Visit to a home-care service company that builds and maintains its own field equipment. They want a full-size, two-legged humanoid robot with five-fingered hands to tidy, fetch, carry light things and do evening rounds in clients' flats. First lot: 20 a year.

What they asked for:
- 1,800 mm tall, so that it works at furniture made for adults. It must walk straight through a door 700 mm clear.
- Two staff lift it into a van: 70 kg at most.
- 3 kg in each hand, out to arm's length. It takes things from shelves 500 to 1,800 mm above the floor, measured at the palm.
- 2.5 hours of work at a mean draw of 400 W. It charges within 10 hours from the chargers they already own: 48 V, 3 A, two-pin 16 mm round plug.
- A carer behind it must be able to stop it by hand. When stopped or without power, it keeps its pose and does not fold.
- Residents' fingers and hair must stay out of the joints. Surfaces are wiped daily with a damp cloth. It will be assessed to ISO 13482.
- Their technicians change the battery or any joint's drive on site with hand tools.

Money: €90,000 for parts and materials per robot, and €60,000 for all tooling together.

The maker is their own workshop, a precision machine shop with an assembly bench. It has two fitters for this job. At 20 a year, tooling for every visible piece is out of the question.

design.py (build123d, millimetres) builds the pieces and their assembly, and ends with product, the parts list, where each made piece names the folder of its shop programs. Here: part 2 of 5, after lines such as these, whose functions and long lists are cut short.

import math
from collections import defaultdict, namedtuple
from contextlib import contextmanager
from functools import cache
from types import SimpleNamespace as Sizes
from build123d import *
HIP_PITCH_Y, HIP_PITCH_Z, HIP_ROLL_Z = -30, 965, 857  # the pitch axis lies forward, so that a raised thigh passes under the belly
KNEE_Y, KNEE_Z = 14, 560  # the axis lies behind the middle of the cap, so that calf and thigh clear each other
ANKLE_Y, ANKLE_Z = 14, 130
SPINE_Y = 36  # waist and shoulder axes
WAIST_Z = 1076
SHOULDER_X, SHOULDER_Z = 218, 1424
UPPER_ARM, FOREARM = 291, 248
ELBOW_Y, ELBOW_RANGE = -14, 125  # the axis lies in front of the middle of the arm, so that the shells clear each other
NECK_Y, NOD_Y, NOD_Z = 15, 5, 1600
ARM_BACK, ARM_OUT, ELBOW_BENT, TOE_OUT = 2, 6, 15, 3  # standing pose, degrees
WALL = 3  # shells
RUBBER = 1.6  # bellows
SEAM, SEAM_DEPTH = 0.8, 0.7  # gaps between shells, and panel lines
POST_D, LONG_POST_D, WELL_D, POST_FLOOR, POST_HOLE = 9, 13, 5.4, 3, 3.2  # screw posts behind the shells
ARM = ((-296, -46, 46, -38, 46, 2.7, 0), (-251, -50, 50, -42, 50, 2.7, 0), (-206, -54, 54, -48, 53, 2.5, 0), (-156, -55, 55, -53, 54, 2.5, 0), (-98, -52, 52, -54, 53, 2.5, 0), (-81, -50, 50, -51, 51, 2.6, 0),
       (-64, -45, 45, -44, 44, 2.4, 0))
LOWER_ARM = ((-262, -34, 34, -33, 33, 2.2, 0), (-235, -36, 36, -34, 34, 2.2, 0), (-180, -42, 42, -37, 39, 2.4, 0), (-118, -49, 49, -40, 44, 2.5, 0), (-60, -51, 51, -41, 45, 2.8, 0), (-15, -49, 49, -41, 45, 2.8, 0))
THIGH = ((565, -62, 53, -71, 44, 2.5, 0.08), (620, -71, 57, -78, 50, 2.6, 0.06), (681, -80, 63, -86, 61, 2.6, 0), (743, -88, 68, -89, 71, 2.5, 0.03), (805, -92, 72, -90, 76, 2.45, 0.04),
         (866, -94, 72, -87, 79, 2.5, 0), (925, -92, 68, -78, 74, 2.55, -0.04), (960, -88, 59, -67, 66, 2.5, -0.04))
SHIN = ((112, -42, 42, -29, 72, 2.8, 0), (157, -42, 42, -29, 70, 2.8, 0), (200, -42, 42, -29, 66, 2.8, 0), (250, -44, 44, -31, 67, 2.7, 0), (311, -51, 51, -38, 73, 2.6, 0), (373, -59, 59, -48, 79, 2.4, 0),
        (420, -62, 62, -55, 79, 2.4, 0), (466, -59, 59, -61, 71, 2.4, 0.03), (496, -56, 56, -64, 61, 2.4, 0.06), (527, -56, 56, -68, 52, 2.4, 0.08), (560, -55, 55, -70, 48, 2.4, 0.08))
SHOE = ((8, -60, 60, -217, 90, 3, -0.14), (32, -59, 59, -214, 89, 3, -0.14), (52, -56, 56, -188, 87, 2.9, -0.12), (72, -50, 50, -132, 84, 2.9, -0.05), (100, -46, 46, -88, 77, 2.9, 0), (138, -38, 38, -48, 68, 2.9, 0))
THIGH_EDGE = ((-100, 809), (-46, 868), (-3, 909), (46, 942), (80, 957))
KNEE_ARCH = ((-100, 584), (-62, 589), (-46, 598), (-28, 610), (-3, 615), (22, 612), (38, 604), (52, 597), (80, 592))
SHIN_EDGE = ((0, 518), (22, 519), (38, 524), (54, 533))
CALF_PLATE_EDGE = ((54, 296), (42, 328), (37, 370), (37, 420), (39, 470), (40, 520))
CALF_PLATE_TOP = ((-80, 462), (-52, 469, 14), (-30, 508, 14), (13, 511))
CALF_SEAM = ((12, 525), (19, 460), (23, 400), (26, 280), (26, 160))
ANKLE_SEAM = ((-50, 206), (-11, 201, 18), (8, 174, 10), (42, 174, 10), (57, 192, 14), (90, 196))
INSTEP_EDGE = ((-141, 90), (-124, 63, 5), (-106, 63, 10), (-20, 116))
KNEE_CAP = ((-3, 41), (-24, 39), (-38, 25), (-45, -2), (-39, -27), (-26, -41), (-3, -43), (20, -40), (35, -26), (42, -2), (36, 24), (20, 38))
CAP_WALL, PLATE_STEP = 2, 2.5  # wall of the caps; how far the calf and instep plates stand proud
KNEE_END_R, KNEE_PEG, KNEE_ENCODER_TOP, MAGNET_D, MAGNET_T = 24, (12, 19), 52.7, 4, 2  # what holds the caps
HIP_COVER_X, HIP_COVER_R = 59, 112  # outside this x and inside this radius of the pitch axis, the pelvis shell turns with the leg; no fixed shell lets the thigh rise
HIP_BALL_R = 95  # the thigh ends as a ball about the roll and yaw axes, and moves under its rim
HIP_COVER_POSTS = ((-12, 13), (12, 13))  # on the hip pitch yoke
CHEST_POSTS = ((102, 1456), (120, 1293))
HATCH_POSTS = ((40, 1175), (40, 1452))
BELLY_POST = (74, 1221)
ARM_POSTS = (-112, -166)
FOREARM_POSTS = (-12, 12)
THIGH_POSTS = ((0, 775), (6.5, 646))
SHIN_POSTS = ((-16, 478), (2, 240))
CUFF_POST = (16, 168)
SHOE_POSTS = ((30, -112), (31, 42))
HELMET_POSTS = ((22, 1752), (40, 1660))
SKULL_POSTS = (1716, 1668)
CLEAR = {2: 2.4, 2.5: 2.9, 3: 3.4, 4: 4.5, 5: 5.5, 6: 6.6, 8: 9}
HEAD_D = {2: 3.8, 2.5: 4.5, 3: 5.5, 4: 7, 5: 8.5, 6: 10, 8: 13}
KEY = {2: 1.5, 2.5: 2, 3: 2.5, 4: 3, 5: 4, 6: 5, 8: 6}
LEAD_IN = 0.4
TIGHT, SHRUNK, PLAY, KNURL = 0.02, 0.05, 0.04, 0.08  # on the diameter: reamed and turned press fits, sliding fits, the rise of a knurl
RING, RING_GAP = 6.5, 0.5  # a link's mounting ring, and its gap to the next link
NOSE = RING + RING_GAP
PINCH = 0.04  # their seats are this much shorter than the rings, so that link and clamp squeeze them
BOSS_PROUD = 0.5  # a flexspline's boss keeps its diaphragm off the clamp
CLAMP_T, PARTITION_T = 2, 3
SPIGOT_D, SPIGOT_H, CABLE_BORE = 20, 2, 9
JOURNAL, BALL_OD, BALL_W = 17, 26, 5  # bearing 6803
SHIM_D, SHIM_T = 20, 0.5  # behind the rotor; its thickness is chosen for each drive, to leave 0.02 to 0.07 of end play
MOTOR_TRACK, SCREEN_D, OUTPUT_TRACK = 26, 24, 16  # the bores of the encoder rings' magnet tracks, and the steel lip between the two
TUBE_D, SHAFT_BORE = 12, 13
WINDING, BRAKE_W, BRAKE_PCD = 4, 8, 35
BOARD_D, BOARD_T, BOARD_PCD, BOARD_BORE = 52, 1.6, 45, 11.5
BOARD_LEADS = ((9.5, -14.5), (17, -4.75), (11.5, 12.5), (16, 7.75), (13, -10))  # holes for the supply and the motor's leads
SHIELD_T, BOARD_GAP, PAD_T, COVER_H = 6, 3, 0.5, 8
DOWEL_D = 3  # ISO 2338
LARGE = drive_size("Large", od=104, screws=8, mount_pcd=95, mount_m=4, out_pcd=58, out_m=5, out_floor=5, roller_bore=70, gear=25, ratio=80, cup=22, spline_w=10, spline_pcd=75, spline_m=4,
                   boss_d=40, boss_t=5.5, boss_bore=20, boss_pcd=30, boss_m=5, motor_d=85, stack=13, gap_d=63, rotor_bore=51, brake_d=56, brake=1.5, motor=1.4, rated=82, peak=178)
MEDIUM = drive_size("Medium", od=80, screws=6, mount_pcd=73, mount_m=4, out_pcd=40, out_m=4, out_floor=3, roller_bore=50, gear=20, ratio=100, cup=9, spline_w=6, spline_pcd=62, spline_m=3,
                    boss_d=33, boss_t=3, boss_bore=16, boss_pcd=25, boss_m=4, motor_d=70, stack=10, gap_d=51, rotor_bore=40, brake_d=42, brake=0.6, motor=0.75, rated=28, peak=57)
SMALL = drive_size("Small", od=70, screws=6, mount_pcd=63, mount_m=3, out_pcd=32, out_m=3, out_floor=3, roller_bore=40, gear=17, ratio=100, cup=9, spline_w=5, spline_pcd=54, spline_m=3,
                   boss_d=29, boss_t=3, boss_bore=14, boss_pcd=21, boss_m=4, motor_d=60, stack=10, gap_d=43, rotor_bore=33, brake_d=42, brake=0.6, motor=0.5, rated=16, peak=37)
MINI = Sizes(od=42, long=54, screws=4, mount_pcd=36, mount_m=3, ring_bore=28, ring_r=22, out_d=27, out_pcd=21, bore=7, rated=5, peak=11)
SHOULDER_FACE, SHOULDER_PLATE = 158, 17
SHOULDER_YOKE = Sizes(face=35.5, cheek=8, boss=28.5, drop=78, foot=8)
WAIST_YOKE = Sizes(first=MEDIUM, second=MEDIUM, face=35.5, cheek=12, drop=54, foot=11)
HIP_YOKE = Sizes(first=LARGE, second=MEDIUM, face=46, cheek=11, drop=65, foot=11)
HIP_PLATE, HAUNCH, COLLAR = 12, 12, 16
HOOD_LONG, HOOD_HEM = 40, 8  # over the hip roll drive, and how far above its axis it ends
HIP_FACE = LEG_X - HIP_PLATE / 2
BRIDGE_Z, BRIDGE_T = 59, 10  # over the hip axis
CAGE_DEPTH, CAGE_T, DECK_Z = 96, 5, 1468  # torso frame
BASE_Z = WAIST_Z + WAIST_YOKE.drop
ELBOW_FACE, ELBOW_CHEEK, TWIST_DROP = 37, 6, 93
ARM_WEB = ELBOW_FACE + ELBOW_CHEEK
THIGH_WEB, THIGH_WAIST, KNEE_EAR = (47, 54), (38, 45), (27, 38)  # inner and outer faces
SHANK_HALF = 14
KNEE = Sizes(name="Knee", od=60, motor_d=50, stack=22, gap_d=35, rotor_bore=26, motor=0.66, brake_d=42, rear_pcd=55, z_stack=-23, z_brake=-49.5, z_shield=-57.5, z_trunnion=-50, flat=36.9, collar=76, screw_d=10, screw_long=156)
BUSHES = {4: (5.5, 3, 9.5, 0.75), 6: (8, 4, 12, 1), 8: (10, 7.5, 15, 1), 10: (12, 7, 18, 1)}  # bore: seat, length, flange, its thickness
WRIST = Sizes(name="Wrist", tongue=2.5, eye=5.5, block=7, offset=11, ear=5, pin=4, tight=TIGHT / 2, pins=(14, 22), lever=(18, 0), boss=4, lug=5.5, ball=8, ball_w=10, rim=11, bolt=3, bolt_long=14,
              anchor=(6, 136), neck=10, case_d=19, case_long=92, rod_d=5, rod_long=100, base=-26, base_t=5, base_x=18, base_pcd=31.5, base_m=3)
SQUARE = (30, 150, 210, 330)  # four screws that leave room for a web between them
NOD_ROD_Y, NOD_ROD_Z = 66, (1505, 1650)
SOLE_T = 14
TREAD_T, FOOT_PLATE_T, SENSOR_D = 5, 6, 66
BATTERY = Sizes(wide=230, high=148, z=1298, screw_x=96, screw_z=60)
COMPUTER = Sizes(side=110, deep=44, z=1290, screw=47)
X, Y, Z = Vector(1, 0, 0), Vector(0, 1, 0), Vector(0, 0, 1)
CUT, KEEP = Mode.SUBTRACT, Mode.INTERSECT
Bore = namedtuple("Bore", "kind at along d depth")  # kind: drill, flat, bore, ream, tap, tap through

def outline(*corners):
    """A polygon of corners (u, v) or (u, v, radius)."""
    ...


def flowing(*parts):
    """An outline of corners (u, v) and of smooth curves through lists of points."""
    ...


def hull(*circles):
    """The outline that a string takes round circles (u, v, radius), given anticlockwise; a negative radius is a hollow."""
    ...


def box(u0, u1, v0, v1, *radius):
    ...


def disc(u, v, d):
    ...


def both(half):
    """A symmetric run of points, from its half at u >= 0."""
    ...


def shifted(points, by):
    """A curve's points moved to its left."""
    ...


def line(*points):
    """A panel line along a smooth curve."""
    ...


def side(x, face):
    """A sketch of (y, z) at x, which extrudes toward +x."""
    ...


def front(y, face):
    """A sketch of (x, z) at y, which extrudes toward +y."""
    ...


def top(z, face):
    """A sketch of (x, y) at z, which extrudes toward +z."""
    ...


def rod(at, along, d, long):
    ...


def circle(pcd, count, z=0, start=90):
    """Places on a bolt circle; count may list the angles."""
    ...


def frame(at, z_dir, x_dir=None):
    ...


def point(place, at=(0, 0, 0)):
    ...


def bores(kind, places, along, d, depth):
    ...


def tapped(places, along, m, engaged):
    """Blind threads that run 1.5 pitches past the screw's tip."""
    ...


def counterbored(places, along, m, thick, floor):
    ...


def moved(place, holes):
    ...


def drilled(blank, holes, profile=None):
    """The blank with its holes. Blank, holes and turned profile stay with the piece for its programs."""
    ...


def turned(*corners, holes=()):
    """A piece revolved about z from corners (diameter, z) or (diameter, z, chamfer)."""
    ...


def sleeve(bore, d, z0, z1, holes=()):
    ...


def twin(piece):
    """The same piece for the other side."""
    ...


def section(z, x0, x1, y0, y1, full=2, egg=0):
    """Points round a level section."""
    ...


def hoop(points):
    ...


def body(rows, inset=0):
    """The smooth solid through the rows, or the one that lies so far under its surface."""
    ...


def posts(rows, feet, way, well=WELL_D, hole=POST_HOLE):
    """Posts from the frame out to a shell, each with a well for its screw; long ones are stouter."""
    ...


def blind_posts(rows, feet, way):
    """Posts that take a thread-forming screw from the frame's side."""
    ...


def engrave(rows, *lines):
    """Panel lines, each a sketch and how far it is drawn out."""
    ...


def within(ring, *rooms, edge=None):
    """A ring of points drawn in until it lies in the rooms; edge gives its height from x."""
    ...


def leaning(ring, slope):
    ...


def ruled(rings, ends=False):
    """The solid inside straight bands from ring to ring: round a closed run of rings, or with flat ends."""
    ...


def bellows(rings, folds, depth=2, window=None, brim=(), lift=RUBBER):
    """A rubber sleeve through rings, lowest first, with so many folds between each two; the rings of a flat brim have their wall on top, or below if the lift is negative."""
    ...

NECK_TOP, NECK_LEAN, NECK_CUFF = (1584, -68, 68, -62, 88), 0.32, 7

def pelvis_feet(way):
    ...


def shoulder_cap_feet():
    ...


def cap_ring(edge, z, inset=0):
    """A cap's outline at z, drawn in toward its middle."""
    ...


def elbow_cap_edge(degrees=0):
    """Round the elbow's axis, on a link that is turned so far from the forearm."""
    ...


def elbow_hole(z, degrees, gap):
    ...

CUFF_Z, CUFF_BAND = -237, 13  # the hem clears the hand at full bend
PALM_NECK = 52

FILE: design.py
def make_wrist_bellows():
    r = PALM_NECK / 2 + RUBBER
    cuff = [within(section(z, -50, 50, -50, 50), body(LOWER_ARM, WALL)) for z in (CUFF_Z + 2, CUFF_Z + 12)]
    return bellows([section(-FOREARM - 29, -r, r, -r, r), section(-FOREARM - 25, -r, r, -r, r), section(CUFF_Z - 2, -31, 31, -29, 29), *cuff], (0, 6, 0, 0), 1.6)


ELBOW_AXIS = Pos(0, ELBOW_Y, 0)
ELBOW = Pos(0, 0, -UPPER_ARM) * ELBOW_AXIS * Rot(-ELBOW_BENT, 0, 0) * ELBOW_AXIS.inverse()


def make_elbow_bellows():
    """A barrel round the drive in front, and a cuff in each shell."""
    def upper(ring):
        return [point(ELBOW.inverse(), p) for p in ring]
    low = [within(section(z, -70, 70, -70, 70), body(LOWER_ARM, WALL + gap)) for z, gap in ((-70, 0), (-62, 0), (-34, 0.3))]
    middle = [section(z, -46.2, 46.2, y, 41, 5) for z, y in ((-27, -47), (-13, -55), (4, -57))]
    high = [upper(section(z - UPPER_ARM, -45, 45, y, 42, 5)) for z, y in ((22, -52), (29, -45))]
    high += [upper(within(section(z - UPPER_ARM, -70, 70, -70, 70), body(ARM, WALL + gap))) for z, gap in ((35, 0.3), (38, 0), (46, 0))]
    return bellows(low + middle + high, (0, 3, 0, 2, 2, 1, 0, 0, 0, 0), 1.2, window=Solid.extrude(elbow_hole(0, 0, 0.5), X * 200) - Solid.make_box(72, 200, 200, Plane((-36, -100, -100))))


def joint_cap(edge, skirt, rim, crown, seat, seat_d, pegs=()):
    """A cap with a bevelled rim, a low dome and a collar that seats on the joint."""
    dome_r = 150

    def skin(inset):
        rings = [cap_ring(edge, skirt - inset, inset), cap_ring(edge, rim - inset / 2, inset), cap_ring(edge, rim + 10 - inset / 2, 18 + inset)]
        middle = sum(rings[0], Vector()) / len(edge)
        return ruled(rings, ends=True) & Pos(middle.X, middle.Y, crown - dome_r) * Rot(90, 0, 0) * Solid.make_sphere(dome_r - inset)
    with BuildPart(mode=Mode.PRIVATE) as collar:
        extrude(top(seat, disc(0, 0, seat_d) - disc(0, 0, seat_d - 4)), crown - seat)
        for foot in pegs:
            add(rod(foot, Z, MAGNET_D + 0.5, crown - foot.Z))
        add(rod((0, 0, rim - 1), Z, 2 * seat_d, 20) - skin(CAP_WALL / 2), mode=CUT)
    with BuildPart() as cap:
        add(skin(0))
        add(skin(CAP_WALL), mode=CUT)
        add(collar.part)
    return cap.part


def outer_cap_magnets():
    """Each sits on the head of a screw."""
    return output_places(SMALL, ELBOW_FACE + SMALL.out_floor + SMALL.out_m)[::2]


def inner_cap_magnets():
    return circle(BOARD_PCD, 3, SHIELD_T + BOARD_GAP + BOARD_T + POST_FLOOR + 2.5 - SMALL.z_shield - ELBOW_FACE)


@cache
def make_left_outer_elbow_cap():
    with BuildPart() as cap:
        add(joint_cap(elbow_cap_edge(), ARM_WEB + 0.5, 46, 53, ARM_WEB - 3.5, SPIGOT_D - 0.3))  # its collar centres it in the yoke
        extrude(top(ARM_WEB, disc(0, 0, 41) - disc(0, 0, SPIGOT_D - 2)), 4.2)
        add([rod(p, Z, HEAD_D[3] + 0.7, 0.3) for p in output_places(SMALL, ARM_WEB)], mode=CUT)
        add([rod(p, Z, MAGNET_D + 0.2, MAGNET_T) for p in outer_cap_magnets()], mode=CUT)
    return cap.part


def make_right_outer_elbow_cap():
    return twin(make_left_outer_elbow_cap())


@cache
def make_left_inner_elbow_cap():
    seat = SHIELD_T + BOARD_GAP + BOARD_T + COVER_H - SMALL.z_shield - ELBOW_FACE
    pegs = [p + Z * MAGNET_T for p in inner_cap_magnets()]  # in the wells of the drive's cover
    return joint_cap([(y, -z) for y, z in elbow_cap_edge(ELBOW_BENT)][::-1], seat + 0.4, 44.5, 51, seat, 30, pegs)


def make_right_inner_elbow_cap():
    return twin(make_left_inner_elbow_cap())


# ================================================================ legs
def knee_hole():
    return side(-100, Pos(0, KNEE_Z) * Face(Wire(hoop(cap_ring(KNEE_CAP, 0, -1.5)))))


def knee_hollow(way, degrees):
    """What thigh (1) and calf (-1) give up behind the knee; together they leave 120 degrees."""
    return side(-110, outline((KNEE_Y - 1, KNEE_Z), (KNEE_Y + 99, KNEE_Z), (KNEE_Y + 99, KNEE_Z + way * 100 / math.tan(math.radians(degrees)))))


def beyond_hip_ball(gap, x):
    with BuildPart(mode=Mode.PRIVATE) as region:
        extrude(top(HIP_ROLL_Z + 20, box(x, 100, -120, 120)), 100)
        with Locations((0, 0, HIP_ROLL_Z)):
            Sphere(HIP_BALL_R + gap, rotation=(0, 0, 180), mode=CUT)
    return region.part


@cache
def thigh_shell():
    with BuildPart(mode=Mode.PRIVATE) as shell:
        add(body(THIGH))
        extrude(front(-150, flowing(KNEE_ARCH, THIGH_EDGE[::-1])), 300, mode=KEEP)
        extrude(knee_hole(), 200, mode=CUT)
        extrude(knee_hollow(1, 25), 220, mode=CUT)
        engrave(THIGH, (front(-150, line((-58, 870), (-62, 815), (-76, 778), (-96, 760))), 140))
        add(body(THIGH, WALL), mode=CUT)
    return shell.part


@cache
def make_left_thigh_rim():
    with BuildPart() as rim:
        add(thigh_shell())
        add(beyond_hip_ball(SEAM, 8), mode=KEEP)
    return rim.part


def make_right_thigh_rim():
    return twin(make_left_thigh_rim())


def thigh_half(way):
    with BuildPart() as shell:
        add(thigh_shell())
        extrude(side(-7 + way * SEAM / 2, box(-150, 150, 500, 1000)), way * 150, mode=KEEP)
        if way > 0:
            add(beyond_hip_ball(0, -20), mode=CUT)
        posts(THIGH, [(way * x[1], y, z) for x, (y, z) in zip((THIGH_WEB, THIGH_WAIST), THIGH_POSTS)], X * way)
    return shell.part


@cache
def make_left_outer_thigh_shell():
    return thigh_half(1)


@cache
def make_left_inner_thigh_shell():
    return thigh_half(-1)


def make_right_outer_thigh_shell():
    return twin(make_left_outer_thigh_shell())


def make_right_inner_thigh_shell():
    return twin(make_left_inner_thigh_shell())


@cache
def make_knee_cap_a():
    """Two dowels place it on the thigh's cheek, and three fingers snap round the cheek's end."""
    (inner, outer), r = KNEE_EAR, KNEE_END_R + 0.1
    finger = outline((r - 3, outer + 1), (r, outer + 1), (r, inner + 0.1), (r - 0.7, inner - 0.6), (r + 0.5, inner - 3), (r + 2.4, inner - 3), (r + 2.4, outer + 5), (r - 3, outer + 5))
    with BuildPart() as cap:
        add(joint_cap([(y - KNEE_Y, z) for y, z in KNEE_CAP], 45, 48, 58, outer, 44))
        extrude(top(outer, box(-25, 25, -2, 2)), 4, mode=CUT)  # for the encoder's lead
        extrude(top(KNEE_ENCODER_TOP, disc(0, 0, 20)), 2.4)  # its seat
        extrude(top(KNEE_ENCODER_TOP, disc(0, 0, 23)), -5, mode=CUT)
        for angle in (220, 275, 330):
            revolve(Rot(0, 0, angle - 15) * front(0, finger), Axis.Z, 30)
        for x, y in both((KNEE_PEG,)):
            add(rod((x, y, outer), Z, 8, 11))
            add(rod((x, y, outer), Z, DOWEL_D + 0.1, 5), mode=CUT)
    return cap.part


def make_knee_cap_b():
    return twin(make_knee_cap_a())


@cache
def make_left_knee_bellows():
    low = [within(leaning(section(z, -80, 80, -72, 78), -0.26), body(SHIN, WALL)) for z in (484, 493)]
    high = [within(leaning(section(z, -90, 90, -80, 60), 0.3), body(THIGH, WALL)) for z in (638, 647)]
    middle = [within(section(z, -43.8, 43.8, y0, y1, 4, 0.1), *room) for z, y0, y1, *room in ((515, -64, 54, body(SHIN, WALL + 0.5)), (KNEE_Z, -70, 48), (590, -70, 46), (608, -71, 46, body(THIGH, WALL + 0.3)))]
    window = rod((-100, KNEE_Y, KNEE_Z), X, 2 * KNEE_END_R + 8, 200) - Solid.make_box(62, 200, 200, Plane((-31, -100, 460)))
    return bellows(low + middle + high, (0, 0, 6, 4, 2, 0, 0), 1.6, window=window)


def make_right_knee_bellows():
    return twin(make_left_knee_bellows())


def above_ankle_seam(gap=0):
    return side(-100, Pos(0, -gap) * outline((-100, 206), *ANKLE_SEAM, (90, SHIN_EDGE[-1][1] - 3), (-100, SHIN_EDGE[-1][1] - 3)))


@cache
def make_shin_shell_a():
    with BuildPart() as shell:
        add(body(SHIN))
        extrude(side(SEAM / 2, box(-100, 100, 100, 600)), 100, mode=KEEP)
        extrude(above_ankle_seam(), 200, mode=KEEP)
        extrude(front(-110, flowing(both(SHIN_EDGE))), 100, mode=CUT)
        extrude(knee_hole(), 200, mode=CUT)
        extrude(knee_hollow(-1, 35), 220, mode=CUT)
        engrave(SHIN, (side(5, line(*CALF_SEAM)), 70))
        add(body(SHIN, WALL), mode=CUT)
        posts(SHIN, [(SHANK_HALF, y, z) for y, z in SHIN_POSTS], X)
    return shell.part


def make_shin_shell_b():
    return twin(make_shin_shell_a())


@cache
def make_calf_plate_a():
    """It stands a step above the shin, from under the knee cap to below the calf."""
    with BuildPart() as plate:
        add(body(SHIN, -PLATE_STEP))
        extrude(front(-100, flowing(CALF_PLATE_EDGE, (80, 520), (80, 296))), 200, mode=KEEP)
        extrude(side(0, outline((-80, 280), *CALF_PLATE_TOP, (60, 511), (60, 280))), 100, mode=KEEP)
        extrude(side(0, flowing(shifted(CALF_SEAM, -SEAM), (100, 160), (100, 525))), 100, mode=CUT)
        add(body(SHIN), mode=CUT)
        extrude(side(0, disc(*SHIN_POSTS[0], WELL_D)), 100, mode=CUT)
    return plate.part


def make_calf_plate_b():
    return twin(make_calf_plate_a())


@cache
def make_ankle_cuff_a():
    with BuildPart() as cuff:
        add(body(SHIN))
        extrude(side(SEAM / 2, flowing(((-50, 152), (-22, 149), (-4, 132), (24, 121), (48, 134), (64, 156), (85, 162)), (85, 220), (-50, 220))), 60, mode=KEEP)
        extrude(above_ankle_seam(0.1), 200, mode=CUT)
        add(body(SHIN, WALL), mode=CUT)
        posts(SHIN, [(SHANK_HALF, *CUFF_POST)], X)
    return cuff.part


def make_ankle_cuff_b():
    return twin(make_ankle_cuff_a())


def make_ankle_bellows():
    low = [within(section(z, -44, 44, -62, 72, 2.9), body(SHOE, WALL)) for z in (70, 80)]
    cuff = [within(leaning(section(z, -50, 50, -50, 62, 3), 0.12), Pos(0, -ANKLE_Y, 0) * body(SHIN, WALL)) for z in (150, 162)]
    return bellows([*low, section(126, -37, 37, -52, 62, 2.7, 0.08), *cuff], (0, 6, 4, 0), 1.8)


def toe_region(gap):
    return Solid.extrude(front(-230, flowing((-46 - gap, 0), shifted(both(((0, 45), (22, 43), (39, 38), (46, 28))), gap), (46 + gap, 0))), Y * 75)


def welt():
    """The line where the sole meets the upper: it rises at toe and heel."""
    return (-230, 22), (-172, 22), (-156, SOLE_T), (8, SOLE_T), (22, 28), (100, 28)


def shoe_side_view():
    return side(-80, flowing(*welt(), ((100, 120), (66, 108), (40, 90), (10, 84), (-20, 94), (-42, 116), (-58, 126)), (-230, 126)))


@cache
def shoe_shell():
    with BuildPart(mode=Mode.PRIVATE) as shell:
        add(body(SHOE))
        extrude(shoe_side_view(), 160, mode=KEEP)
        add(body(SHOE, WALL), mode=CUT)
    return shell.part


def make_instep_plate():
    with BuildPart() as plate:
        add(body(SHOE, -PLATE_STEP - 1))
        extrude(side(-80, outline(*INSTEP_EDGE, (-20, 140), (-141, 140))), 160, mode=KEEP)
        extrude(shoe_side_view(), 160, mode=KEEP)
        add(body(SHOE), mode=CUT)
    return plate.part


def make_shoe():
    with BuildPart() as shoe:
        add(shoe_shell())
        add(toe_region(0.1), mode=CUT)
        engrave(SHOE, *[(side(-80, line(*seam)), 160) for seam in (((-104, 64), (-88, 44), (-80, 12)), ((18, 20), (30, 58), (52, 82), (90, 102)), ((-86, 46), (-28, 62), (26, 53)))])
        blind_posts(SHOE, [(x, y, SOLE_T + FOOT_PLATE_T) for x, y in both(SHOE_POSTS[:1])], Z)
        for x, y in both(SHOE_POSTS[1:]):  # lugs at the heel
            add(Solid.extrude(top(SOLE_T + FOOT_PLATE_T, hull((x, y, POST_D / 2), (2 * x, y, POST_D / 2))), Z * 14) & body(SHOE, WALL + 0.8))
            add(Solid.extrude(top(welt()[-1][1] + 0.5, hull((x + 4, y, 3), (2 * x, y, POST_D / 2 - 0.5))), Z * 5) & body(SHOE, WALL / 2))
            add(rod((x, y, SOLE_T + FOOT_PLATE_T), Z, 2.3, 10), mode=CUT)
    return shoe.part


def make_toe_cap():
    with BuildPart() as cap:
        add(shoe_shell())
        add(toe_region(0), mode=KEEP)
    return cap.part


def sole_outline(inset):
    _, x0, x1, y0, y1, full, egg = SHOE[0]
    return Face(Wire(hoop(section(0, x0 + inset, x1 - inset, y0 + inset, y1 - inset, full, egg))))


def make_sole():
    with BuildPart() as sole:
        extrude(top(0, sole_outline(-1)), 30)
        extrude(side(-80, outline(*welt(), (100, 40), (-230, 40))), 160, mode=CUT)
        extrude(top(SOLE_T, sole_outline(WALL)), 30, mode=CUT)
        with BuildSketch(Plane.XY.offset(TREAD_T)):  # cells keep the walls even
            with Locations((0, -66)), GridLocations(26, 33, 3, 8):
                RectangleRounded(21, 28, 4)
        extrude(amount=SOLE_T, mode=CUT)
        add([rod(p, Z, 9.5, SOLE_T) for p in circle(SENSOR_PCD, SQUARE)] + [rod((x, y, 0), Z, 7, SOLE_T) for x, y in both(SHOE_POSTS)], mode=CUT)  # to the screws of sensor and shoe
    return sole.part


# ================================================================ standard parts
@cache
def make_cap_screw(m, long):
    """ISO 4762"""
    with BuildPart() as screw:
        extrude(top(-long, disc(0, 0, m)), long)
        extrude(top(0, disc(0, 0, HEAD_D[m])), m)
        with BuildSketch(Plane.XY.offset(m)):
            RegularPolygon(KEY[m] / 2, 6, major_radius=False)
        extrude(amount=-m / 2, mode=CUT)
    return screw.part


def make_button_screw(m, long):
    """ISO 7380"""
    return turned((0, -long), (m, -long), (m, 0), (1.75 * m, 0), (1.75 * m, 0.1 * m), (1.3 * m, 0.38 * m), (0.7 * m, 0.55 * m), (0.6 * m, 0.55 * m), (0.6 * m, 0.2 * m), (0, 0.2 * m))


def make_tapping_screw(d, long):
    return turned((0, -long), (0.2 * d, -long), (d, 0.8 * d - long), (d, 0), (1.9 * d, 0), (1.9 * d, 0.48 * d), (1.25 * d, 0.83 * d), (0.7 * d, 0.83 * d), (0.3 * d, 0.3 * d), (0, 0.3 * d))


def make_pin(d, long):
    """ISO 2338, ISO 8734"""
    return turned((0, 0), (d, 0, d / 10), (d, long, d / 10), (0, long))


def make_knurled_pin(d, long):
    """The knurl is on the end that goes in last."""
    return turned((0, 0), (d, 0, d / 10), (d, long - 0.75 * d), (d + KNURL, long - 0.7 * d), (d + KNURL, long), (0, long))


def make_flanged_bush(bore):
    """ISO 3547"""
    seat, long, flange, thick = BUSHES[bore]
    return turned((bore + PLAY, thick - long), (seat, thick - long), (seat, 0), (flange, 0), (flange, thick), (bore + PLAY, thick))


def make_inner_ring(bore, d, wide):
    return sleeve(bore, bore + 0.32 * (d - bore), 0, wide)


def make_outer_ring(bore, d, wide):
    """The outer ring with its rolling elements and seals."""
    seal, land = bore + 0.32 * (d - bore) + 0.1, d - 0.45 * (d - bore)
    return turned((seal, 0.3), (land, 0.3), (land, 0), (d, 0), (d, wide), (land, wide), (land, wide - 0.3), (seal, wide - 0.3))


# ================================================================ rotary drives
def mount_places(s, z):
    return circle(s.mount_pcd, s.screws, z, 180 / s.screws)


def output_places(s, z):
    return circle(s.out_pcd, SQUARE, z) if s is MINI else circle(s.out_pcd, s.screws, z, 180 / s.screws)


def ring_floor(s):
    return RING - s.mount_m - 0.2


def ring_holes(s, place):
    """What a link's ring needs for the housing of a drive."""
    dowels = [] if s is MINI else bores("ream", circle(s.mount_pcd, (0, 180), -RING_GAP), -Z, DOWEL_D + PLAY, RING)
    return moved(place, counterbored(mount_places(s, -RING_GAP), -Z, s.mount_m, RING, ring_floor(s)) + dowels)


def hub_holes(s, place, thick, sunk=True):
    """What a link needs for the output of a drive."""
    screws = counterbored(output_places(s, thick), -Z, s.out_m, thick, s.out_floor) if sunk else bores("drill", output_places(s, thick), -Z, CLEAR[s.out_m], thick)
    return moved(place, screws + bores("ream", [(0, 0, thick)], -Z, SPIGOT_D, thick))


def rear_threads(s):
    return tapped(circle(s.rear_pcd, 3, s.z_shield - SHIELD_T / 2), Z, 2.5, 5)


def seal_bore(s):
    return s.roller_od - 5


def make_drive_housing(s):
    rear, back, cup = s.motor_d + 10, s.z_shield - SHIELD_T / 2, 2.54 * s.gear + 2.2
    step = [(s.od, -23), (rear, -27)] if s.od > rear else []
    return turned((s.roller_od, -NOSE, LEAD_IN), (s.od, -NOSE, LEAD_IN), *step, (rear, back, LEAD_IN), (s.motor_d, back, LEAD_IN), (s.motor_d, s.z_spline), (cup, s.z_spline),
                  (cup, s.z_cup - 0.5), (s.roller_bore + 7, s.z_cup - 0.5), (s.roller_bore + 7, s.z_clamp - 0.8), (s.roller_od - 2.6, s.z_clamp - 0.8), (s.roller_od - 2.6, s.z_clamp + PINCH), (s.roller_od, s.z_clamp + PINCH),
                  holes=tapped(mount_places(s, -NOSE), -Z, s.mount_m, 10 - ring_floor(s)) + bores("ream", circle(s.mount_pcd, (0, 180), -NOSE), -Z, DOWEL_D, 5)
                  + tapped(circle(s.spline_pcd, s.screws, s.z_spline, 0), Z, s.spline_m, spline_screw(s) - PARTITION_T - s.spline_w) + rear_threads(s))


def spline_screw(s):
    return {"Large": 20, "Waist": 16, "Medium": 14, "Small": 12}[s.name]


def cup_screw(s):
    return 16 if s.boss_t > 3 else 14


def make_output_hub(s):
    spigot, pilot, flange = SPIGOT_D - PLAY, s.boss_bore - PLAY, s.roller_bore + 6
    return turned((CABLE_BORE, SPIGOT_H, LEAD_IN), (spigot, SPIGOT_H, LEAD_IN), (spigot, 0), (flange, 0, LEAD_IN), (flange, -NOSE - PINCH), (s.roller_bore, -NOSE - PINCH), (s.roller_bore, s.z_clamp, LEAD_IN),
                  (pilot, s.z_clamp), (pilot, s.z_cup - 2, LEAD_IN), (CABLE_BORE, s.z_cup - 2, LEAD_IN),
                  holes=tapped(output_places(s, 0), -Z, s.out_m, 9 if s is LARGE else 7) + tapped(circle(s.boss_pcd, s.screws, s.z_clamp, 0), Z, s.boss_m, 7.5))


def make_bearing_clamp(s):
    return sleeve(s.boss_bore + 0.3, s.roller_bore + 5, 0, CLAMP_T, bores("drill", circle(s.boss_pcd, s.screws, 0, 0), Z, CLEAR[s.boss_m], CLAMP_T))


TUBE_FLANGE = 1.5


def make_cable_tube(s):
    z, pilot, end = s.z_cup - s.boss_t, s.boss_bore - PLAY, s.z_shield - SHIELD_T - 1.7
    return turned((CABLE_BORE, z + 0.8), (pilot, z + 0.8, 0.3), (pilot, z), (s.boss_d, z), (s.boss_d, z - TUBE_FLANGE), (TUBE_D, z - TUBE_FLANGE), (TUBE_D, end, 0.2), (CABLE_BORE, end),
                  holes=bores("drill", circle(s.boss_pcd, s.screws, z, 0), -Z, CLEAR[s.boss_m], TUBE_FLANGE))


def make_partition(s):
    z, d = s.z_partition, s.motor_d - PLAY
    return turned((BALL_OD - 3, z), (d, z, LEAD_IN), (d, z - PARTITION_T), (BALL_OD + 6, z - PARTITION_T), (BALL_OD + 6, z - 1 - BALL_W, LEAD_IN), (BALL_OD, z - 1 - BALL_W, LEAD_IN), (BALL_OD, z - 1), (BALL_OD - 3, z - 1),
                  holes=bores("drill", circle(s.spline_pcd, s.screws, z, 0), -Z, CLEAR[s.spline_m], PARTITION_T))


def make_rotor_shaft(s):
    shoulder, seat, end = s.z_partition - 1 - BALL_W, s.rotor_bore - PLAY, s.z_shield - SHIELD_T - 0.4
    return turned((SHAFT_BORE, s.z_spline), (JOURNAL, s.z_spline, LEAD_IN), (JOURNAL, shoulder), (JOURNAL + 2.6, shoulder), (JOURNAL + 2.6, s.z_stack + 2.5), (seat + 3, s.z_stack + 2.5), (seat + 3, s.z_stack + 1),
                  (seat, s.z_stack + 1), (seat, s.z_brake + SHIM_T, LEAD_IN), (JOURNAL, s.z_brake + SHIM_T), (JOURNAL, end, 0.3), (SHAFT_BORE, end))


def lead_hole(s):
    return s.brake_d / 2 + 1.6


def make_bearing_shield(s):
    z, pilot, rear = s.z_shield, s.motor_d - PLAY, s.motor_d + 10
    floor, rim = z - SHIELD_T, z - SHIELD_T - BOARD_GAP + PAD_T
    return turned((BALL_OD, z, LEAD_IN), (pilot, z, LEAD_IN), (pilot, z - SHIELD_T / 2), (rear, z - SHIELD_T / 2), (rear, floor, LEAD_IN), (BOARD_PCD + 5, floor), (BOARD_PCD + 5, rim), (BOARD_PCD - 5, rim),
                  (BOARD_PCD - 5, floor), (BALL_OD - 3, floor), (BALL_OD - 3, z - BALL_W), (BALL_OD, z - BALL_W),
                  holes=bores("drill", circle(s.rear_pcd, 3, floor), Z, CLEAR[2.5], SHIELD_T / 2) + bores("drill", circle(BRAKE_PCD, (0, 180), z), -Z, CLEAR[2.5], SHIELD_T)
                  + bores("tap through", circle(BOARD_PCD, 3, rim, 270), Z, 2.5, z - rim) + bores("drill", [(0, lead_hole(s), z)], -Z, 3, z - rim))


def lead_notch():
    return hull((0, -BOARD_PCD / 2, 2), (0, -BOARD_D, 2))

def make_drive_cover():
    high = BOARD_T + COVER_H
    with BuildPart() as cover:
        extrude(top(0, disc(0, 0, BOARD_D + 3.4)), high)
        chamfer(cover.edges().sort_by(Axis.Z)[-1], 0.8)
        extrude(top(0, disc(0, 0, BOARD_D + 0.6)), high - 1.4, mode=CUT)
        for p in circle(BOARD_PCD, 3):
            extrude(top(BOARD_T, disc(p.X, p.Y, 6)), POST_FLOOR)
            extrude(top(BOARD_T + POST_FLOOR - 1, hull((p.X, p.Y, 4), (2 * p.X, 2 * p.Y, 4)) & disc(0, 0, BOARD_D + 2)), COVER_H - POST_FLOOR)
            extrude(top(0, disc(p.X, p.Y, CLEAR[2.5])), high, mode=CUT)
            extrude(top(BOARD_T + POST_FLOOR, disc(p.X, p.Y, 5.2)), high, mode=CUT)
        extrude(top(0, disc(0, 0, 20)), high, mode=CUT)  # harness and plugs
        extrude(top(0, lead_notch()), 6, mode=CUT)
    return cover.part


def make_driver_board():
    with BuildPart() as board:
        extrude(top(0, disc(0, 0, BOARD_D) - disc(0, 0, BOARD_BORE)), BOARD_T)
        extrude(top(0, lead_notch()), BOARD_T, mode=CUT)
        add([rod((x, y, 0), Z, 1.6, BOARD_T) for x, y in BOARD_LEADS], mode=CUT)
    return drilled(board.part, bores("drill", circle(BOARD_PCD, 3), Z, 2.7, BOARD_T))


def make_thermal_pad():
    """Insulates the driver board from the shield, and passes its heat on."""
    with BuildPart() as pad:
        extrude(top(0, disc(0, 0, BOARD_D - 0.5) - disc(0, 0, BOARD_PCD - 6.5)), PAD_T)
        extrude(top(0, box(-3, 3, -BOARD_D, 0)), PAD_T, mode=CUT)
    return drilled(pad.part, bores("drill", circle(BOARD_PCD, 3), Z, CLEAR[2.5], PAD_T))


def make_circular_spline(s):
    return sleeve(2.545 * s.gear, s.motor_d - TIGHT, s.z_partition, s.z_spline, bores("drill", circle(s.spline_pcd, s.screws, s.z_spline, 0), -Z, CLEAR[s.spline_m], s.spline_w))


def make_flexspline(s):
    d, z, floor = 2.52 * s.gear, s.z_cup, s.z_cup - BOSS_PROUD
    return turned((s.boss_bore, z), (s.boss_d, z), (s.boss_d, floor), (d, floor, 1.2), (d, s.z_partition + 0.5), (d - 1.4, s.z_partition + 0.5), (d - 1.4, floor - 0.7, 0.8), (s.boss_d, floor - 0.7),
                  (s.boss_d, z - s.boss_t), (s.boss_bore, z - s.boss_t), holes=bores("drill", circle(s.boss_pcd, s.screws, z, 0), -Z, CLEAR[s.boss_m], s.boss_t))


def make_wave_generator(s):
    return sleeve(JOURNAL - SHRUNK, 2.52 * s.gear - 1.6, s.z_partition + 0.5, s.z_spline - 0.2)


def make_stator(s):
    a, b, inner, outer = s.z_stack, s.z_stack - s.stack, s.gap_d + 2, s.motor_d - 4
    return turned((s.gap_d, a), (inner, a), (inner, a + WINDING), (outer, a + WINDING, 1), (outer, a), (s.motor_d - PLAY, a), (s.motor_d - PLAY, b), (outer, b), (outer, b - WINDING, 1), (inner, b - WINDING), (inner, b), (s.gap_d, b))


def make_rotor(s):
    return sleeve(s.rotor_bore, s.gap_d - 1.2, s.z_stack - s.stack - 1, s.z_stack + 1)


def make_brake_magnet(d):
    return turned((21, 0), (d, 0), (d, BRAKE_W), (21, BRAKE_W), (21, 7), (30, 7), (30, 5.4), (21, 5.4), holes=bores("tap through", circle(BRAKE_PCD, (0, 180)), Z, 2.5, 6))


def make_brake_disc():
    return turned((JOURNAL - SHRUNK, 0), (19.6, 0), (19.6, 5.5), (29, 5.5), (29, 6.9), (19.6, 6.9), (19.6, BRAKE_W), (JOURNAL - SHRUNK, BRAKE_W))


def make_motor_encoder_ring():
    """Its chip lies over the track's inner edge, where the field turns evenly; the lip screens it from the output ring."""
    return turned((JOURNAL + PLAY, -BALL_W), (19.6, -BALL_W), (22, -5.4), (22, -6.2), (29, -6.2), (29, -7.6), (MOTOR_TRACK, -7.6), (MOTOR_TRACK, -6.6), (SCREEN_D, -6.6), (SCREEN_D, -7.6),
                  (22, -7.6), (21, -6.4), (JOURNAL + PLAY, -6.4))


def make_output_encoder_ring():
    return turned((TUBE_D + PLAY, -6.6), (20.4, -6.6), (20.4, -7.6), (OUTPUT_TRACK, -7.6), (OUTPUT_TRACK, -7.5), (TUBE_D + PLAY, -7.5))


def make_housing_seal(s):
    with BuildPart() as ring:
        Torus(seal_bore(s) / 2 + 0.5, 0.5)
    return ring.part


def make_mini_actuator_case():
    return turned((MINI.bore, -MINI.long), (MINI.od, -MINI.long, 1), (MINI.od, -NOSE), (MINI.out_d + 0.2, -NOSE), (MINI.out_d + 0.2, -12), (MINI.bore, -12),
                  holes=bores("tap through", mount_places(MINI, -NOSE), -Z, 3, 8))


def make_mini_actuator_output():
    return sleeve(MINI.bore, MINI.out_d, -11.9, 0, bores("tap through", output_places(MINI, 0), -Z, 3, 8))


# ================================================================ linear drives
THRUST = (25, 37, 14)  # a pair of angular contact bearings 71805


def make_knee_drive_housing():
    k, back = KNEE, KNEE.z_shield - SHIELD_T / 2
    round_blank = turned((33, 0), (k.od - 12, 0), (k.od, -14), (k.od, k.z_trunnion + 8), (k.collar, k.z_trunnion + 8), (k.collar, k.z_trunnion - 8), (k.od, k.z_trunnion - 8), (k.od, back, LEAD_IN),
                         (k.motor_d, back, LEAD_IN), (k.motor_d, -16), (THRUST[1], -16, LEAD_IN), (THRUST[1], -2), (33, -2))
    with BuildPart() as housing:
        add(round_blank)
        extrude(top(back, box(-k.flat, k.flat, -k.od / 2 - 0.5, k.od / 2 + 0.5)), -back, mode=KEEP)
    trunnions = bores("ream", [(k.flat, 0, k.z_trunnion)], -X, 8 - TIGHT, 2 * k.flat)
    part = drilled(housing.part, rear_threads(k) + trunnions, round_blank.profile)
    part.round_blank = round_blank
    return part


def make_thrust_sleeve():
    """Holds the outer rings down, and the stator stops on it."""
    d = KNEE.motor_d - PLAY
    return turned((33, -16), (d, -16, LEAD_IN), (d, KNEE.z_stack), (d - 3, KNEE.z_stack), (d - 3, -18.4), (33, -18.4))


def make_roller_screw_nut():
    k, bore, end = KNEE, KNEE.screw_d + 0.1, KNEE.z_shield - SHIELD_T - 0.4
    return turned((bore, 2), (THRUST[0], 2, LEAD_IN), (THRUST[0], -16), (28.6, -16), (28.6, k.z_stack + 1), (k.rotor_bore - PLAY, k.z_stack + 1), (k.rotor_bore - PLAY, k.z_brake + 3),
                  (JOURNAL + 2.6, k.z_brake + 3), (JOURNAL + 2.6, k.z_brake + SHIM_T), (JOURNAL, k.z_brake + SHIM_T), (JOURNAL, end), (bore, end))


def make_roller_screw():
    with BuildPart() as screw:
        extrude(top(-KNEE.screw_long, disc(0, 0, KNEE.screw_d)), KNEE.screw_long - 6)
        extrude(side(-6.4, disc(0, 0, 20)), 12.8)
        extrude(side(-6.4, disc(0, 0, 10 + PLAY)), 12.8, mode=CUT)
    return screw.part


def rod_eye(g):
    extrude(side(-g.ball / 5, disc(0, 0, g.rim)), 0.4 * g.ball)
    Sphere(g.ball / 2 + 0.06, rotation=(0, 90, 0), mode=CUT)


def make_linear_actuator_case(g):
    end = -g.neck - g.case_long
    with BuildPart() as case:
        add(turned((0, -g.ball / 2), (0.38 * g.ball, -g.ball / 2), (0.38 * g.ball, -g.rim / 2 - 1), (g.rod_d, -g.neck), (g.case_d, -g.neck, 2), (g.case_d, end + 14), (g.rod_d + 7, end), (g.rod_d + 0.1, end),
                   (g.rod_d + 0.1, -g.neck - 3), (0, -g.neck - 3)))
        rod_eye(g)
    return case.part


def make_linear_actuator_rod(g):
    with BuildPart() as push_rod:
        add(turned((0, g.ball / 2), (0.38 * g.ball, g.ball / 2), (0.38 * g.ball, g.rim / 2 + 1), (g.rod_d, g.rim), (g.rod_d, g.rod_long), (0, g.rod_long)))
        rod_eye(g)
    return push_rod.part


def make_rod_end_ball(g):
    """A ball with two necks, for 30 degrees of tilt."""
    neck, half, r = 0.65 * g.bolt + 0.1, g.ball_w / 2, g.ball / 2
    z = math.sqrt(r * r - neck * neck)
    with BuildPart() as ball:
        with BuildSketch(Plane.XZ):
            with BuildLine():
                Polyline((neck, z), (0.92 * r, half), (g.bolt / 2 + 0.03, half), (g.bolt / 2 + 0.03, -half), (0.92 * r, -half), (neck, -z))
                ThreePointArc((neck, -z), (r, 0), (neck, z))
            make_face()
        revolve(axis=Axis.Z)
    return ball.part


# ================================================================ trunk frames
def open_ring(s, place):
    add(place * rod((0, 0, -NOSE - 1), Z, s.ring_bore, NOSE + 2), mode=CUT)


PELVIS_LINK = Pos(0, HIP_PITCH_Y, HIP_PITCH_Z)
WAIST_DRIVE = frame((0, SPINE_Y - WAIST_YOKE.face - HIP_PITCH_Y, WAIST_Z - HIP_PITCH_Z), -Y)


def make_pelvis_frame():
    r, outer, deck, w = LARGE.ring_r, HIP_FACE - RING_GAP, BRIDGE_Z + BRIDGE_T, HIP_COVER_X - 1
    hips, waist, edge = [frame((way * HIP_FACE, 0, 0), X * way) for way in (1, -1)], WAIST_DRIVE.position, outer + HAUNCH
    with BuildPart() as pelvis:
        extrude(side(-edge, outline((-r, -r, r), (r, -r, r), (r, deck), (-r, deck))), 2 * edge)
        keel = ((6, 29), (6, BRIDGE_Z, 6.5), (outer - RING, BRIDGE_Z, 6.5), (outer - RING, -60))
        extrude(front(-60, outline(*both(keel))), 120, mode=CUT)
        extrude(front(waist.Y + RING_GAP, hull((0, waist.Z, MEDIUM.ring_r), *both(((w + 2, deck - 1, 0), (w + 2, deck, 0), (w, deck + 7, -7), (36, waist.Z, 10))))), r - waist.Y - RING_GAP)
        extrude(front(waist.Y + NOSE, disc(0, waist.Z, MEDIUM.od + 0.2) + box(-60, 60, waist.Z + 12, waist.Z + 60)), COLLAR, mode=CUT)  # a cradle for the waist drive
        for way in (1, -1):  # room for the raised leg, and for its yoke beside the haunch
            extrude(side(way * 56, hull((-60, -20, 0), (-r - 2, -20, 0), (0, 0, -r), (-32.5, 56, 10.5), (-22, 80, 0), (-60, 80, 0))), way * 70, mode=CUT)
            extrude(side(way * 72, outline((18, deck), (60, deck - 9), (60, deck))), way * 60, mode=CUT)  # the hip cover turns over these two slopes
            extrude(front(-60, outline((way * (outer - RING), deck), (way * edge, deck - 11), (way * edge, deck))), 120, mode=CUT)
            extrude(side(way * outer, outline((-60, -60), (60, -60), (60, -10), (28, -10), (28, 27), (-27, 80), (-60, 80))), way * HAUNCH, mode=CUT)
            extrude(side(way * (outer - RING - 1), disc(0, 0, LARGE.ring_bore)), way * 30, mode=CUT)
        open_ring(MEDIUM, WAIST_DRIVE)
    holes = [h for way in (Y, -Y) for h in tapped([foot - PELVIS_LINK.position for foot in pelvis_feet(way)], -way, 2.5, 5)]
    for hip in hips:
        for h in ring_holes(LARGE, hip):
            more = HAUNCH * (h.at.Y > 0 and h.at.Z > -10)
            holes.append(h._replace(at=h.at - h.along * more, depth=h.depth + more))
    return drilled(pelvis.part, holes + ring_holes(MEDIUM, WAIST_DRIVE))


HIP_DROP = HIP_PITCH_Z - HIP_ROLL_Z
HIP_ROLL_DRIVE = frame((0, -HIP_YOKE.face - HIP_PITCH_Y, -HIP_DROP), -Y)


def make_hip_pitch_yoke():
    """A hood over the roll drive carries the pitch torque into the web, and a brow in front of its ring the roll torque."""
    r, back, face = LARGE.od / 2 + 2, HIP_ROLL_DRIVE.position.Y + NOSE, HIP_ROLL_DRIVE.position.Y + RING_GAP
    brow, rear, low, high = face - 12, back + HOOD_LONG, r - HIP_DROP, -44
    rim = hull((0, -HIP_DROP, LARGE.ring_r), (14, 14 - HIP_DROP, r - 14), (18, high - 6, 6), (-18, high - 6, 6), (-14, 14 - HIP_DROP, r - 14))
    with BuildPart() as yoke:
        extrude(front(face, rim), rear - face)
        extrude(front(brow, box(-13, 13, low - 14, high, 3)), face - brow)
        extrude(side(-60, disc(0, 0, 2 * LARGE.ring_r + 1.5)), 120, mode=CUT)  # it turns round the pelvis's ring
        extrude(front(back, disc(0, -HIP_DROP, LARGE.od + 0.2)), HOOD_LONG, mode=CUT)
        extrude(front(back, box(-60, 60, -170, HOOD_HEM - HIP_DROP)), HOOD_LONG, mode=CUT)  # the roll yoke's foot swings under the drive
        for way in (1, -1):  # the thigh's shell turns past these corners
            extrude(side(way * (r - 4.5), box(brow, face + 4, -170, 0)), way * 10, mode=CUT)
        extrude(side(-HIP_PLATE / 2, hull((0, 0, 36), (brow, low - 1, 0), (rear, low - 1, 0), (rear, high, 0), (48, -31, -20))), HIP_PLATE)  # hollow behind, for the pelvis's haunch
        open_ring(LARGE, HIP_ROLL_DRIVE)
    cover_screws = bores("tap through", [(HIP_PLATE / 2, y, z) for y, z in HIP_COVER_POSTS], -X, 2.5, HIP_PLATE)
    return drilled(yoke.part, ring_holes(LARGE, HIP_ROLL_DRIVE) + hub_holes(LARGE, frame((-HIP_PLATE / 2, 0, 0), X), HIP_PLATE, sunk=False) + cover_screws)


def hub_radius(s):
    return s.out_pcd / 2 + s.out_m + 2.5


def make_roll_yoke(k):
    """From the output of a roll drive round to the output of the drive that turns about z."""
    a, b, y = hub_radius(k.first), hub_radius(k.second), -k.face - k.cheek
    with BuildPart() as yoke:
        extrude(front(y, outline((-a, -k.drop), (a, -k.drop), (a, a, a), (-a, a, a))), k.cheek)
        extrude(top(-k.drop, hull((0, 0, b), (-a, -k.face, 0), (a, -k.face, 0))), k.foot)
    return drilled(yoke.part, hub_holes(k.first, frame((0, -k.face, 0), -Y), k.cheek) + hub_holes(k.second, Pos(0, 0, -k.drop), k.foot))


def make_shoulder_roll_yoke():
    """Cranked in under the roll drive, so that the upper arm's shell turns round it."""
    k, a, b = SHOULDER_YOKE, SHOULDER_YOKE.boss, hub_radius(SMALL)
    y, inner, floor = -k.face - k.cheek, -22, k.foot - k.drop
    with BuildPart() as yoke:
        extrude(side(-a, outline((y, a), (y, -50, 8), (inner - k.cheek, -61, 6), (inner - k.cheek, -k.drop), (b, -k.drop), (b, floor), (inner, floor), (inner, -56, 6), (-k.face, -48, 6.5), (-k.face, a))), 2 * a)
        extrude(front(y, hull((0, 0, a), (-b - 30, -40, -30), (-b, -k.drop, 0), (b, -k.drop, 0), (b + 30, -40, -30))), b - y, mode=KEEP)
        extrude(top(-k.drop, box(-a, a, 0, a) - disc(0, 0, 2 * b)), k.foot, mode=CUT)
    others = bores("drill", [(0, inner - k.cheek - 2, floor + 5.5)], Y, 9, k.cheek + 2) + bores("tap through", shoulder_cap_feet(), Y, 2.5, k.cheek)
    return drilled(yoke.part, hub_holes(MEDIUM, frame((0, -k.face, 0), -Y), k.cheek) + hub_holes(SMALL, Pos(0, 0, -k.drop), k.foot) + others)


SHOULDER_ROLL_DRIVE = frame((0, -SHOULDER_YOKE.face, 0), -Y)


def make_shoulder_pitch_yoke():
    x, y, r = SHOULDER_FACE - SHOULDER_X, RING_GAP - SHOULDER_YOKE.face, hub_radius(MEDIUM)
    with BuildPart() as yoke:
        extrude(side(x, outline((y, -r), (r, -r, r), (r, r, r), (y, r))), SHOULDER_PLATE)
        extrude(front(y, hull((0, 0, MEDIUM.ring_r), (x + SHOULDER_PLATE - 7, r + 7, -7), (x, r, 0), (x, -r, 0), (x + SHOULDER_PLATE - 7, -r - 7, -7))), RING)
        open_ring(MEDIUM, SHOULDER_ROLL_DRIVE)
    cable = bores("drill", [(x + 9, r, 0)], -Y, 9, r - 5)
    return drilled(yoke.part, hub_holes(MEDIUM, frame((x, 0, 0), X), SHOULDER_PLATE) + ring_holes(MEDIUM, SHOULDER_ROLL_DRIVE) + cable)


BASE_SCREWS, SHOULDER_SCREWS, DECK_SCREWS = (-38, -27, 27, 38), (-36, -26, 26), (-45, 45)


def cage_rib(s, low, high, centre, screws, turned_by=0):
    """A plate between the two walls of the torso frame, with a drive's ring in it."""
    with BuildPart() as plate:
        extrude(top(-NOSE, box(low, high, centre - CAGE_DEPTH / 2, centre + CAGE_DEPTH / 2)), RING)
        open_ring(s, Location())
    edges = [h for way in (1, -1) for h in tapped([(x, centre + way * CAGE_DEPTH / 2, -RING_GAP - RING / 2) for x in screws], Y * -way, 3, 7)]
    return drilled(plate.part, ring_holes(s, Rot(0, 0, turned_by)) + edges)


def make_torso_base():
    return cage_rib(MEDIUM, -45, 45, 0, BASE_SCREWS)


def make_shoulder_plate():
    return cage_rib(MEDIUM, -42, 42, 0, SHOULDER_SCREWS, 90)


def make_neck_deck():
    return cage_rib(MINI, -55, 55, SPINE_Y - NECK_Y, DECK_SCREWS)


def cage_screws():
    mid = RING_GAP + RING / 2
    return [(x, BASE_Z + mid) for x in BASE_SCREWS] + both([(SHOULDER_FACE - mid, SHOULDER_Z + z) for z in SHOULDER_SCREWS]) + [(x, DECK_Z - RING / 2) for x in DECK_SCREWS]


def battery_screws():
    return both([(BATTERY.screw_x, BATTERY.z + way * BATTERY.screw_z) for way in (1, -1)])


def board_screws():
    return both([(COMPUTER.screw, COMPUTER.z + way * COMPUTER.screw) for way in (1, -1)])


def make_torso_wall():
    edge = SHOULDER_FACE - RING_GAP
    with BuildPart() as wall:
        extrude(front(0, outline(*both(((48, BASE_Z + RING_GAP, 4), (118, 1215, 20), (edge, 1376, 20), (edge, SHOULDER_Z + 32, 3), (110, DECK_Z, 20))))), CAGE_T)
        extrude(front(0, box(-36, 36, 1254, 1326, 10)), CAGE_T, mode=CUT)
        extrude(front(0, box(-72, 72, 1362, 1440, 12)), CAGE_T, mode=CUT)
        extrude(front(0, box(-62, 62, 1188, 1228, 12)), CAGE_T, mode=CUT)
        for way in (1, -1):
            extrude(front(0, outline((way * 62, 1254, 10), (way * 102, 1254, 10), (way * 112, 1342, 10), (way * 62, 1342, 10))), CAGE_T, mode=CUT)

    def through(kind, places, d):
        return bores(kind, [(x, CAGE_T, z) for x, z in places], -Y, d, CAGE_T)
    return drilled(wall.part, through("drill", cage_screws(), CLEAR[3]) + through("drill", battery_screws(), CLEAR[4]) + through("tap through", board_screws(), 3)
                   + through("tap through", both((*CHEST_POSTS, *HATCH_POSTS, BELLY_POST)), 2.5))


# ================================================================ neck and head
MINI_FLANGE, NECK_BASE_Z = 6, DECK_Z + RING_GAP


def mini_holes(place):
    return moved(place, bores("drill", output_places(MINI, 0), Z, CLEAR[3], MINI_FLANGE) + bores("drill", [(0, 0, 0)], Z, 6, MINI_FLANGE + 6))


def make_neck_post():
    z, half = NECK_BASE_Z, WRIST.lug
    with BuildPart() as post:
        extrude(side(-half, hull((NECK_Y - 15, z, 0), (NECK_Y + 15, z, 0), (NECK_Y + 15, z + MINI_FLANGE, 0), (NECK_Y - 15, z + MINI_FLANGE, 0))), 2 * half)
        extrude(top(z, box(-15, 15, NECK_Y - 15, NECK_Y + 15)), MINI_FLANGE)
        extrude(side(-half, hull((NECK_Y - 15, z + MINI_FLANGE, 0), (NECK_Y + 15, z + MINI_FLANGE, 0), (NECK_Y + 22, z + MINI_FLANGE + 1, -7), (NOD_ROD_Y, NOD_ROD_Z[0], 5), (NECK_Y + 20, z + 52, -14),
                                 (NOD_Y, NOD_Z, 9), (NECK_Y - 35, z + 20, -20))), 2 * half)
    return drilled(post.part, mini_holes(Pos(0, NECK_Y, z)) + bores("ream", [(half, NOD_Y, NOD_Z)], -X, BUSHES[6][0], 2 * half) + bores("drill", [(half, NECK_Y, z + 13)], -X, 10, 2 * half)
                   + bores("tap through", [(half, NOD_ROD_Y, NOD_ROD_Z[0])], -X, 3, 2 * half))


CAMERA_BAR = Pos(0, -88, 1696) * Rot(15, 0, 0)  # the cameras look 15 degrees down
CAMERA_X = 26


def make_head_carrier():
    half, cheek = WRIST.lug, WRIST.lug + BUSHES[6][3] + 0.1
    z, x0, x1, y0, y1 = NECK_TOP
    rims = [leaning(section(z + up, x0 + inset, x1 - inset, y0 + inset, y1 - inset), NECK_LEAN) for inset, up in ((RUBBER, -NECK_CUFF), (RUBBER, 0), (0, 0), (0, 3), (7, 3), (4, -NECK_CUFF))]
    with BuildPart() as carrier:
        extrude(side(-half, outline((-14, 1618), (24, 1618), (NOD_ROD_Y + 8, 1643, 4), (84, 1660), (84, 1724), (30, 1762, 8), (-84, 1710), (-80, 1684))), 2 * half)
        extrude(side(-half, outline((2, 1636, 6), (26, 1672, 6), (16, 1736, 6), (-62, 1696, 6))), 2 * half, mode=CUT)
        extrude(side(-half, outline((42, 1674, 5), (70, 1672, 5), (70, 1716, 5), (32, 1740, 5))), 2 * half, mode=CUT)
        extrude(side(-15, hull((NOD_Y, NOD_Z, 10), (NOD_Y + 16, 1628, 2), (NOD_Y - 16, 1628, 2))), 30)
        extrude(top(1588, box(-64, 64, NOD_Y - 6, NOD_Y + 6)), 6)
        extrude(side(-cheek, box(-30, 40, 1580, 1618)), 2 * cheek, mode=CUT)
        add(ruled(rims) - Solid.extrude(top(1580, box(-24, 24, 40, 100)), Z * 50))  # holds the bellows; open behind for the actuator
        add(CAMERA_BAR * Solid.extrude(front(0, box(-40, 40, -13, 13, 4)), Y * 8))
        for y, high in HELMET_POSTS:
            extrude(side(-30, disc(y, high, POST_D)), 60)
            add([rod((way * 30, y, high), X * -way, 1.7, 9) for way in (1, -1)], mode=CUT)
        add([rod((0, 84, high), -Y, 1.7, 9) for high in SKULL_POSTS], mode=CUT)
        extrude(side(-half, disc(NOD_ROD_Y, NOD_ROD_Z[1], 4)), 2 * half, mode=CUT)
    return drilled(carrier.part, bores("ream", [(15, NOD_Y, NOD_Z)], -X, 6, 30))


# ================================================================ limb frames
ARM_TWIST_DRIVE, ELBOW_DRIVE = Pos(0, 0, -SHOULDER_YOKE.drop), frame((ELBOW_FACE, ELBOW_Y, -UPPER_ARM), X)


def make_upper_arm_frame(hand):
    """The left (1) and the right (-1) one differ in the side to which the elbow's ring is set."""
    r, roof, inner, face = SMALL.ring_r, -SHOULDER_YOKE.drop - RING_GAP, ARM_WEB - 3.5, ELBOW_FACE - RING_GAP
    end, elbow = -UPPER_ARM - r, frame((ELBOW_FACE, hand * ELBOW_Y, -UPPER_ARM), X)
    head = both(((r, roof), (r, roof - RING), (17, roof - RING, 7)))
    foot = ((17, 45 - UPPER_ARM, 20), (ELBOW_Y + r, 8 - UPPER_ARM, 33), (ELBOW_Y + r, end, r), (ELBOW_Y - r, end, r), (ELBOW_Y - r, 29 - UPPER_ARM, 34), (-17, 37 - UPPER_ARM, 6.5))
    with BuildPart() as arm:
        extrude(front(-60, outline((-ARM_WEB, roof), (-ARM_WEB, -178, 6), (face - RING, -245, 8), (face - RING, end), (face, end), (face, -186, 8), (ARM_WEB, -174), (ARM_WEB, roof))), 120)
        extrude(front(-60, box(-inner, inner, -170, roof - RING, 4.2)), 120, mode=CUT)
        extrude(front(-60, outline((-30, -178, 4.5), (face - RING - 1, -232, 4.5), (face - RING - 1, -178, 4.5))), 120, mode=CUT)
        extrude(side(-50, outline(*[(hand * y, *rest) for y, *rest in (*head, *foot)])), 100, mode=KEEP)
        extrude(top(roof - RING, box(-50, 50, -50, 50) - outline(*both(((18, -r), (ARM_WEB, -24), (ARM_WEB, 24), (18, r))))), RING, mode=CUT)
        open_ring(SMALL, ARM_TWIST_DRIVE)
        open_ring(SMALL, elbow)
    shell_screws = [Bore("tap through", Vector(way * ARM_WEB, 0, z), X * -way, 2.5, 7) for way in (1, -1) for z in ARM_POSTS]
    return drilled(arm.part, ring_holes(SMALL, ARM_TWIST_DRIVE) + ring_holes(SMALL, elbow) + shell_screws)


FOREARM_TWIST_DRIVE = frame((0, 0, -TWIST_DROP), -Z, Y)


def make_elbow_yoke(hand):
    floor = RING_GAP - TWIST_DROP
    cheek = ((ELBOW_Y, 0, hub_radius(SMALL)), (-36, -42, -20), (-16, floor, 0), (16, floor, 0), (-4, -60, 20))
    with BuildPart() as yoke:
        extrude(side(ELBOW_FACE, hull(*[(hand * y, z, r) for y, z, r in cheek][::hand])), ELBOW_CHEEK)
        extrude(top(floor, outline(*both(((12, -23), (ELBOW_FACE - 4, -16, 12), (ARM_WEB, -16), (ARM_WEB, 16), (ELBOW_FACE - 4, 16, 12), (12, 23))))), RING)
        open_ring(MINI, FOREARM_TWIST_DRIVE)
    shell_screws = [h for way in (1, -1) for h in tapped([(way * ARM_WEB, y, floor + RING / 2) for y in FOREARM_POSTS], X * -way, 2.5, 5)]
    return drilled(yoke.part, hub_holes(SMALL, frame((ELBOW_FACE, hand * ELBOW_Y, 0), X), ELBOW_CHEEK) + ring_holes(MINI, FOREARM_TWIST_DRIVE) + shell_screws)


def gimbal_holes(g, y=0, z=0):
    """The bush seat and the rod ends' thread of the link that carries a cross."""
    return bores("ream", [(g.tongue, y, z)], -X, BUSHES[g.pin][0], 2 * g.tongue) + bores("tap through", [(g.lug, y + g.anchor[0], z + g.anchor[1])], -X, g.bolt, 2 * g.lug)


def make_forearm_spar():
    g, roof = WRIST, FOREARM - TWIST_DROP
    with BuildPart() as spar:
        extrude(side(-g.lug, hull((0, 0, g.eye), (13, 42, -20), (-2.5, 126, -4.5), (7, 134.5, 4), (11, roof, 0), (-20, roof, 0), (-10, 50, 10))), 2 * g.lug)
        extrude(top(roof - MINI_FLANGE, box(-15, 15, -20, 11)), MINI_FLANGE)
        for x in (g.tongue, -g.lug):
            extrude(side(x, box(-30, 30, -10, 12)), g.lug - g.tongue, mode=CUT)
    return drilled(spar.part, gimbal_holes(g) + mini_holes(frame((0, 0, roof), -Z)) + bores("drill", [(g.lug, 0, roof - 12)], -X, 9, 2 * g.lug))


def bush_gap(g):
    return BUSHES[g.pin][3] + 0.05


def make_cross(g):
    slot, under = g.tongue + bush_gap(g), -g.eye - 0.7
    with BuildPart() as cross:
        extrude(front(-g.eye, hull((0, -g.offset, g.lug), (g.block, under - 2, 0), (g.block, g.eye, 0), (-g.block, g.eye, 0), (-g.block, under - 2, 0))), 2 * g.eye)
        extrude(side(-g.block, outline((-g.eye, -50), (g.eye, -50), (g.eye, g.eye, g.eye), (-g.eye, g.eye, g.eye))), 2 * g.block, mode=KEEP)
        extrude(top(under, box(-slot, slot, -20, 20)), 30, mode=CUT)
    return drilled(cross.part, bores("ream", [(g.block, 0, 0)], -X, g.pin - g.tight, 2 * g.block) + bores("ream", [(0, g.eye, -g.offset)], -Y, BUSHES[g.pin][0], 2 * g.eye))
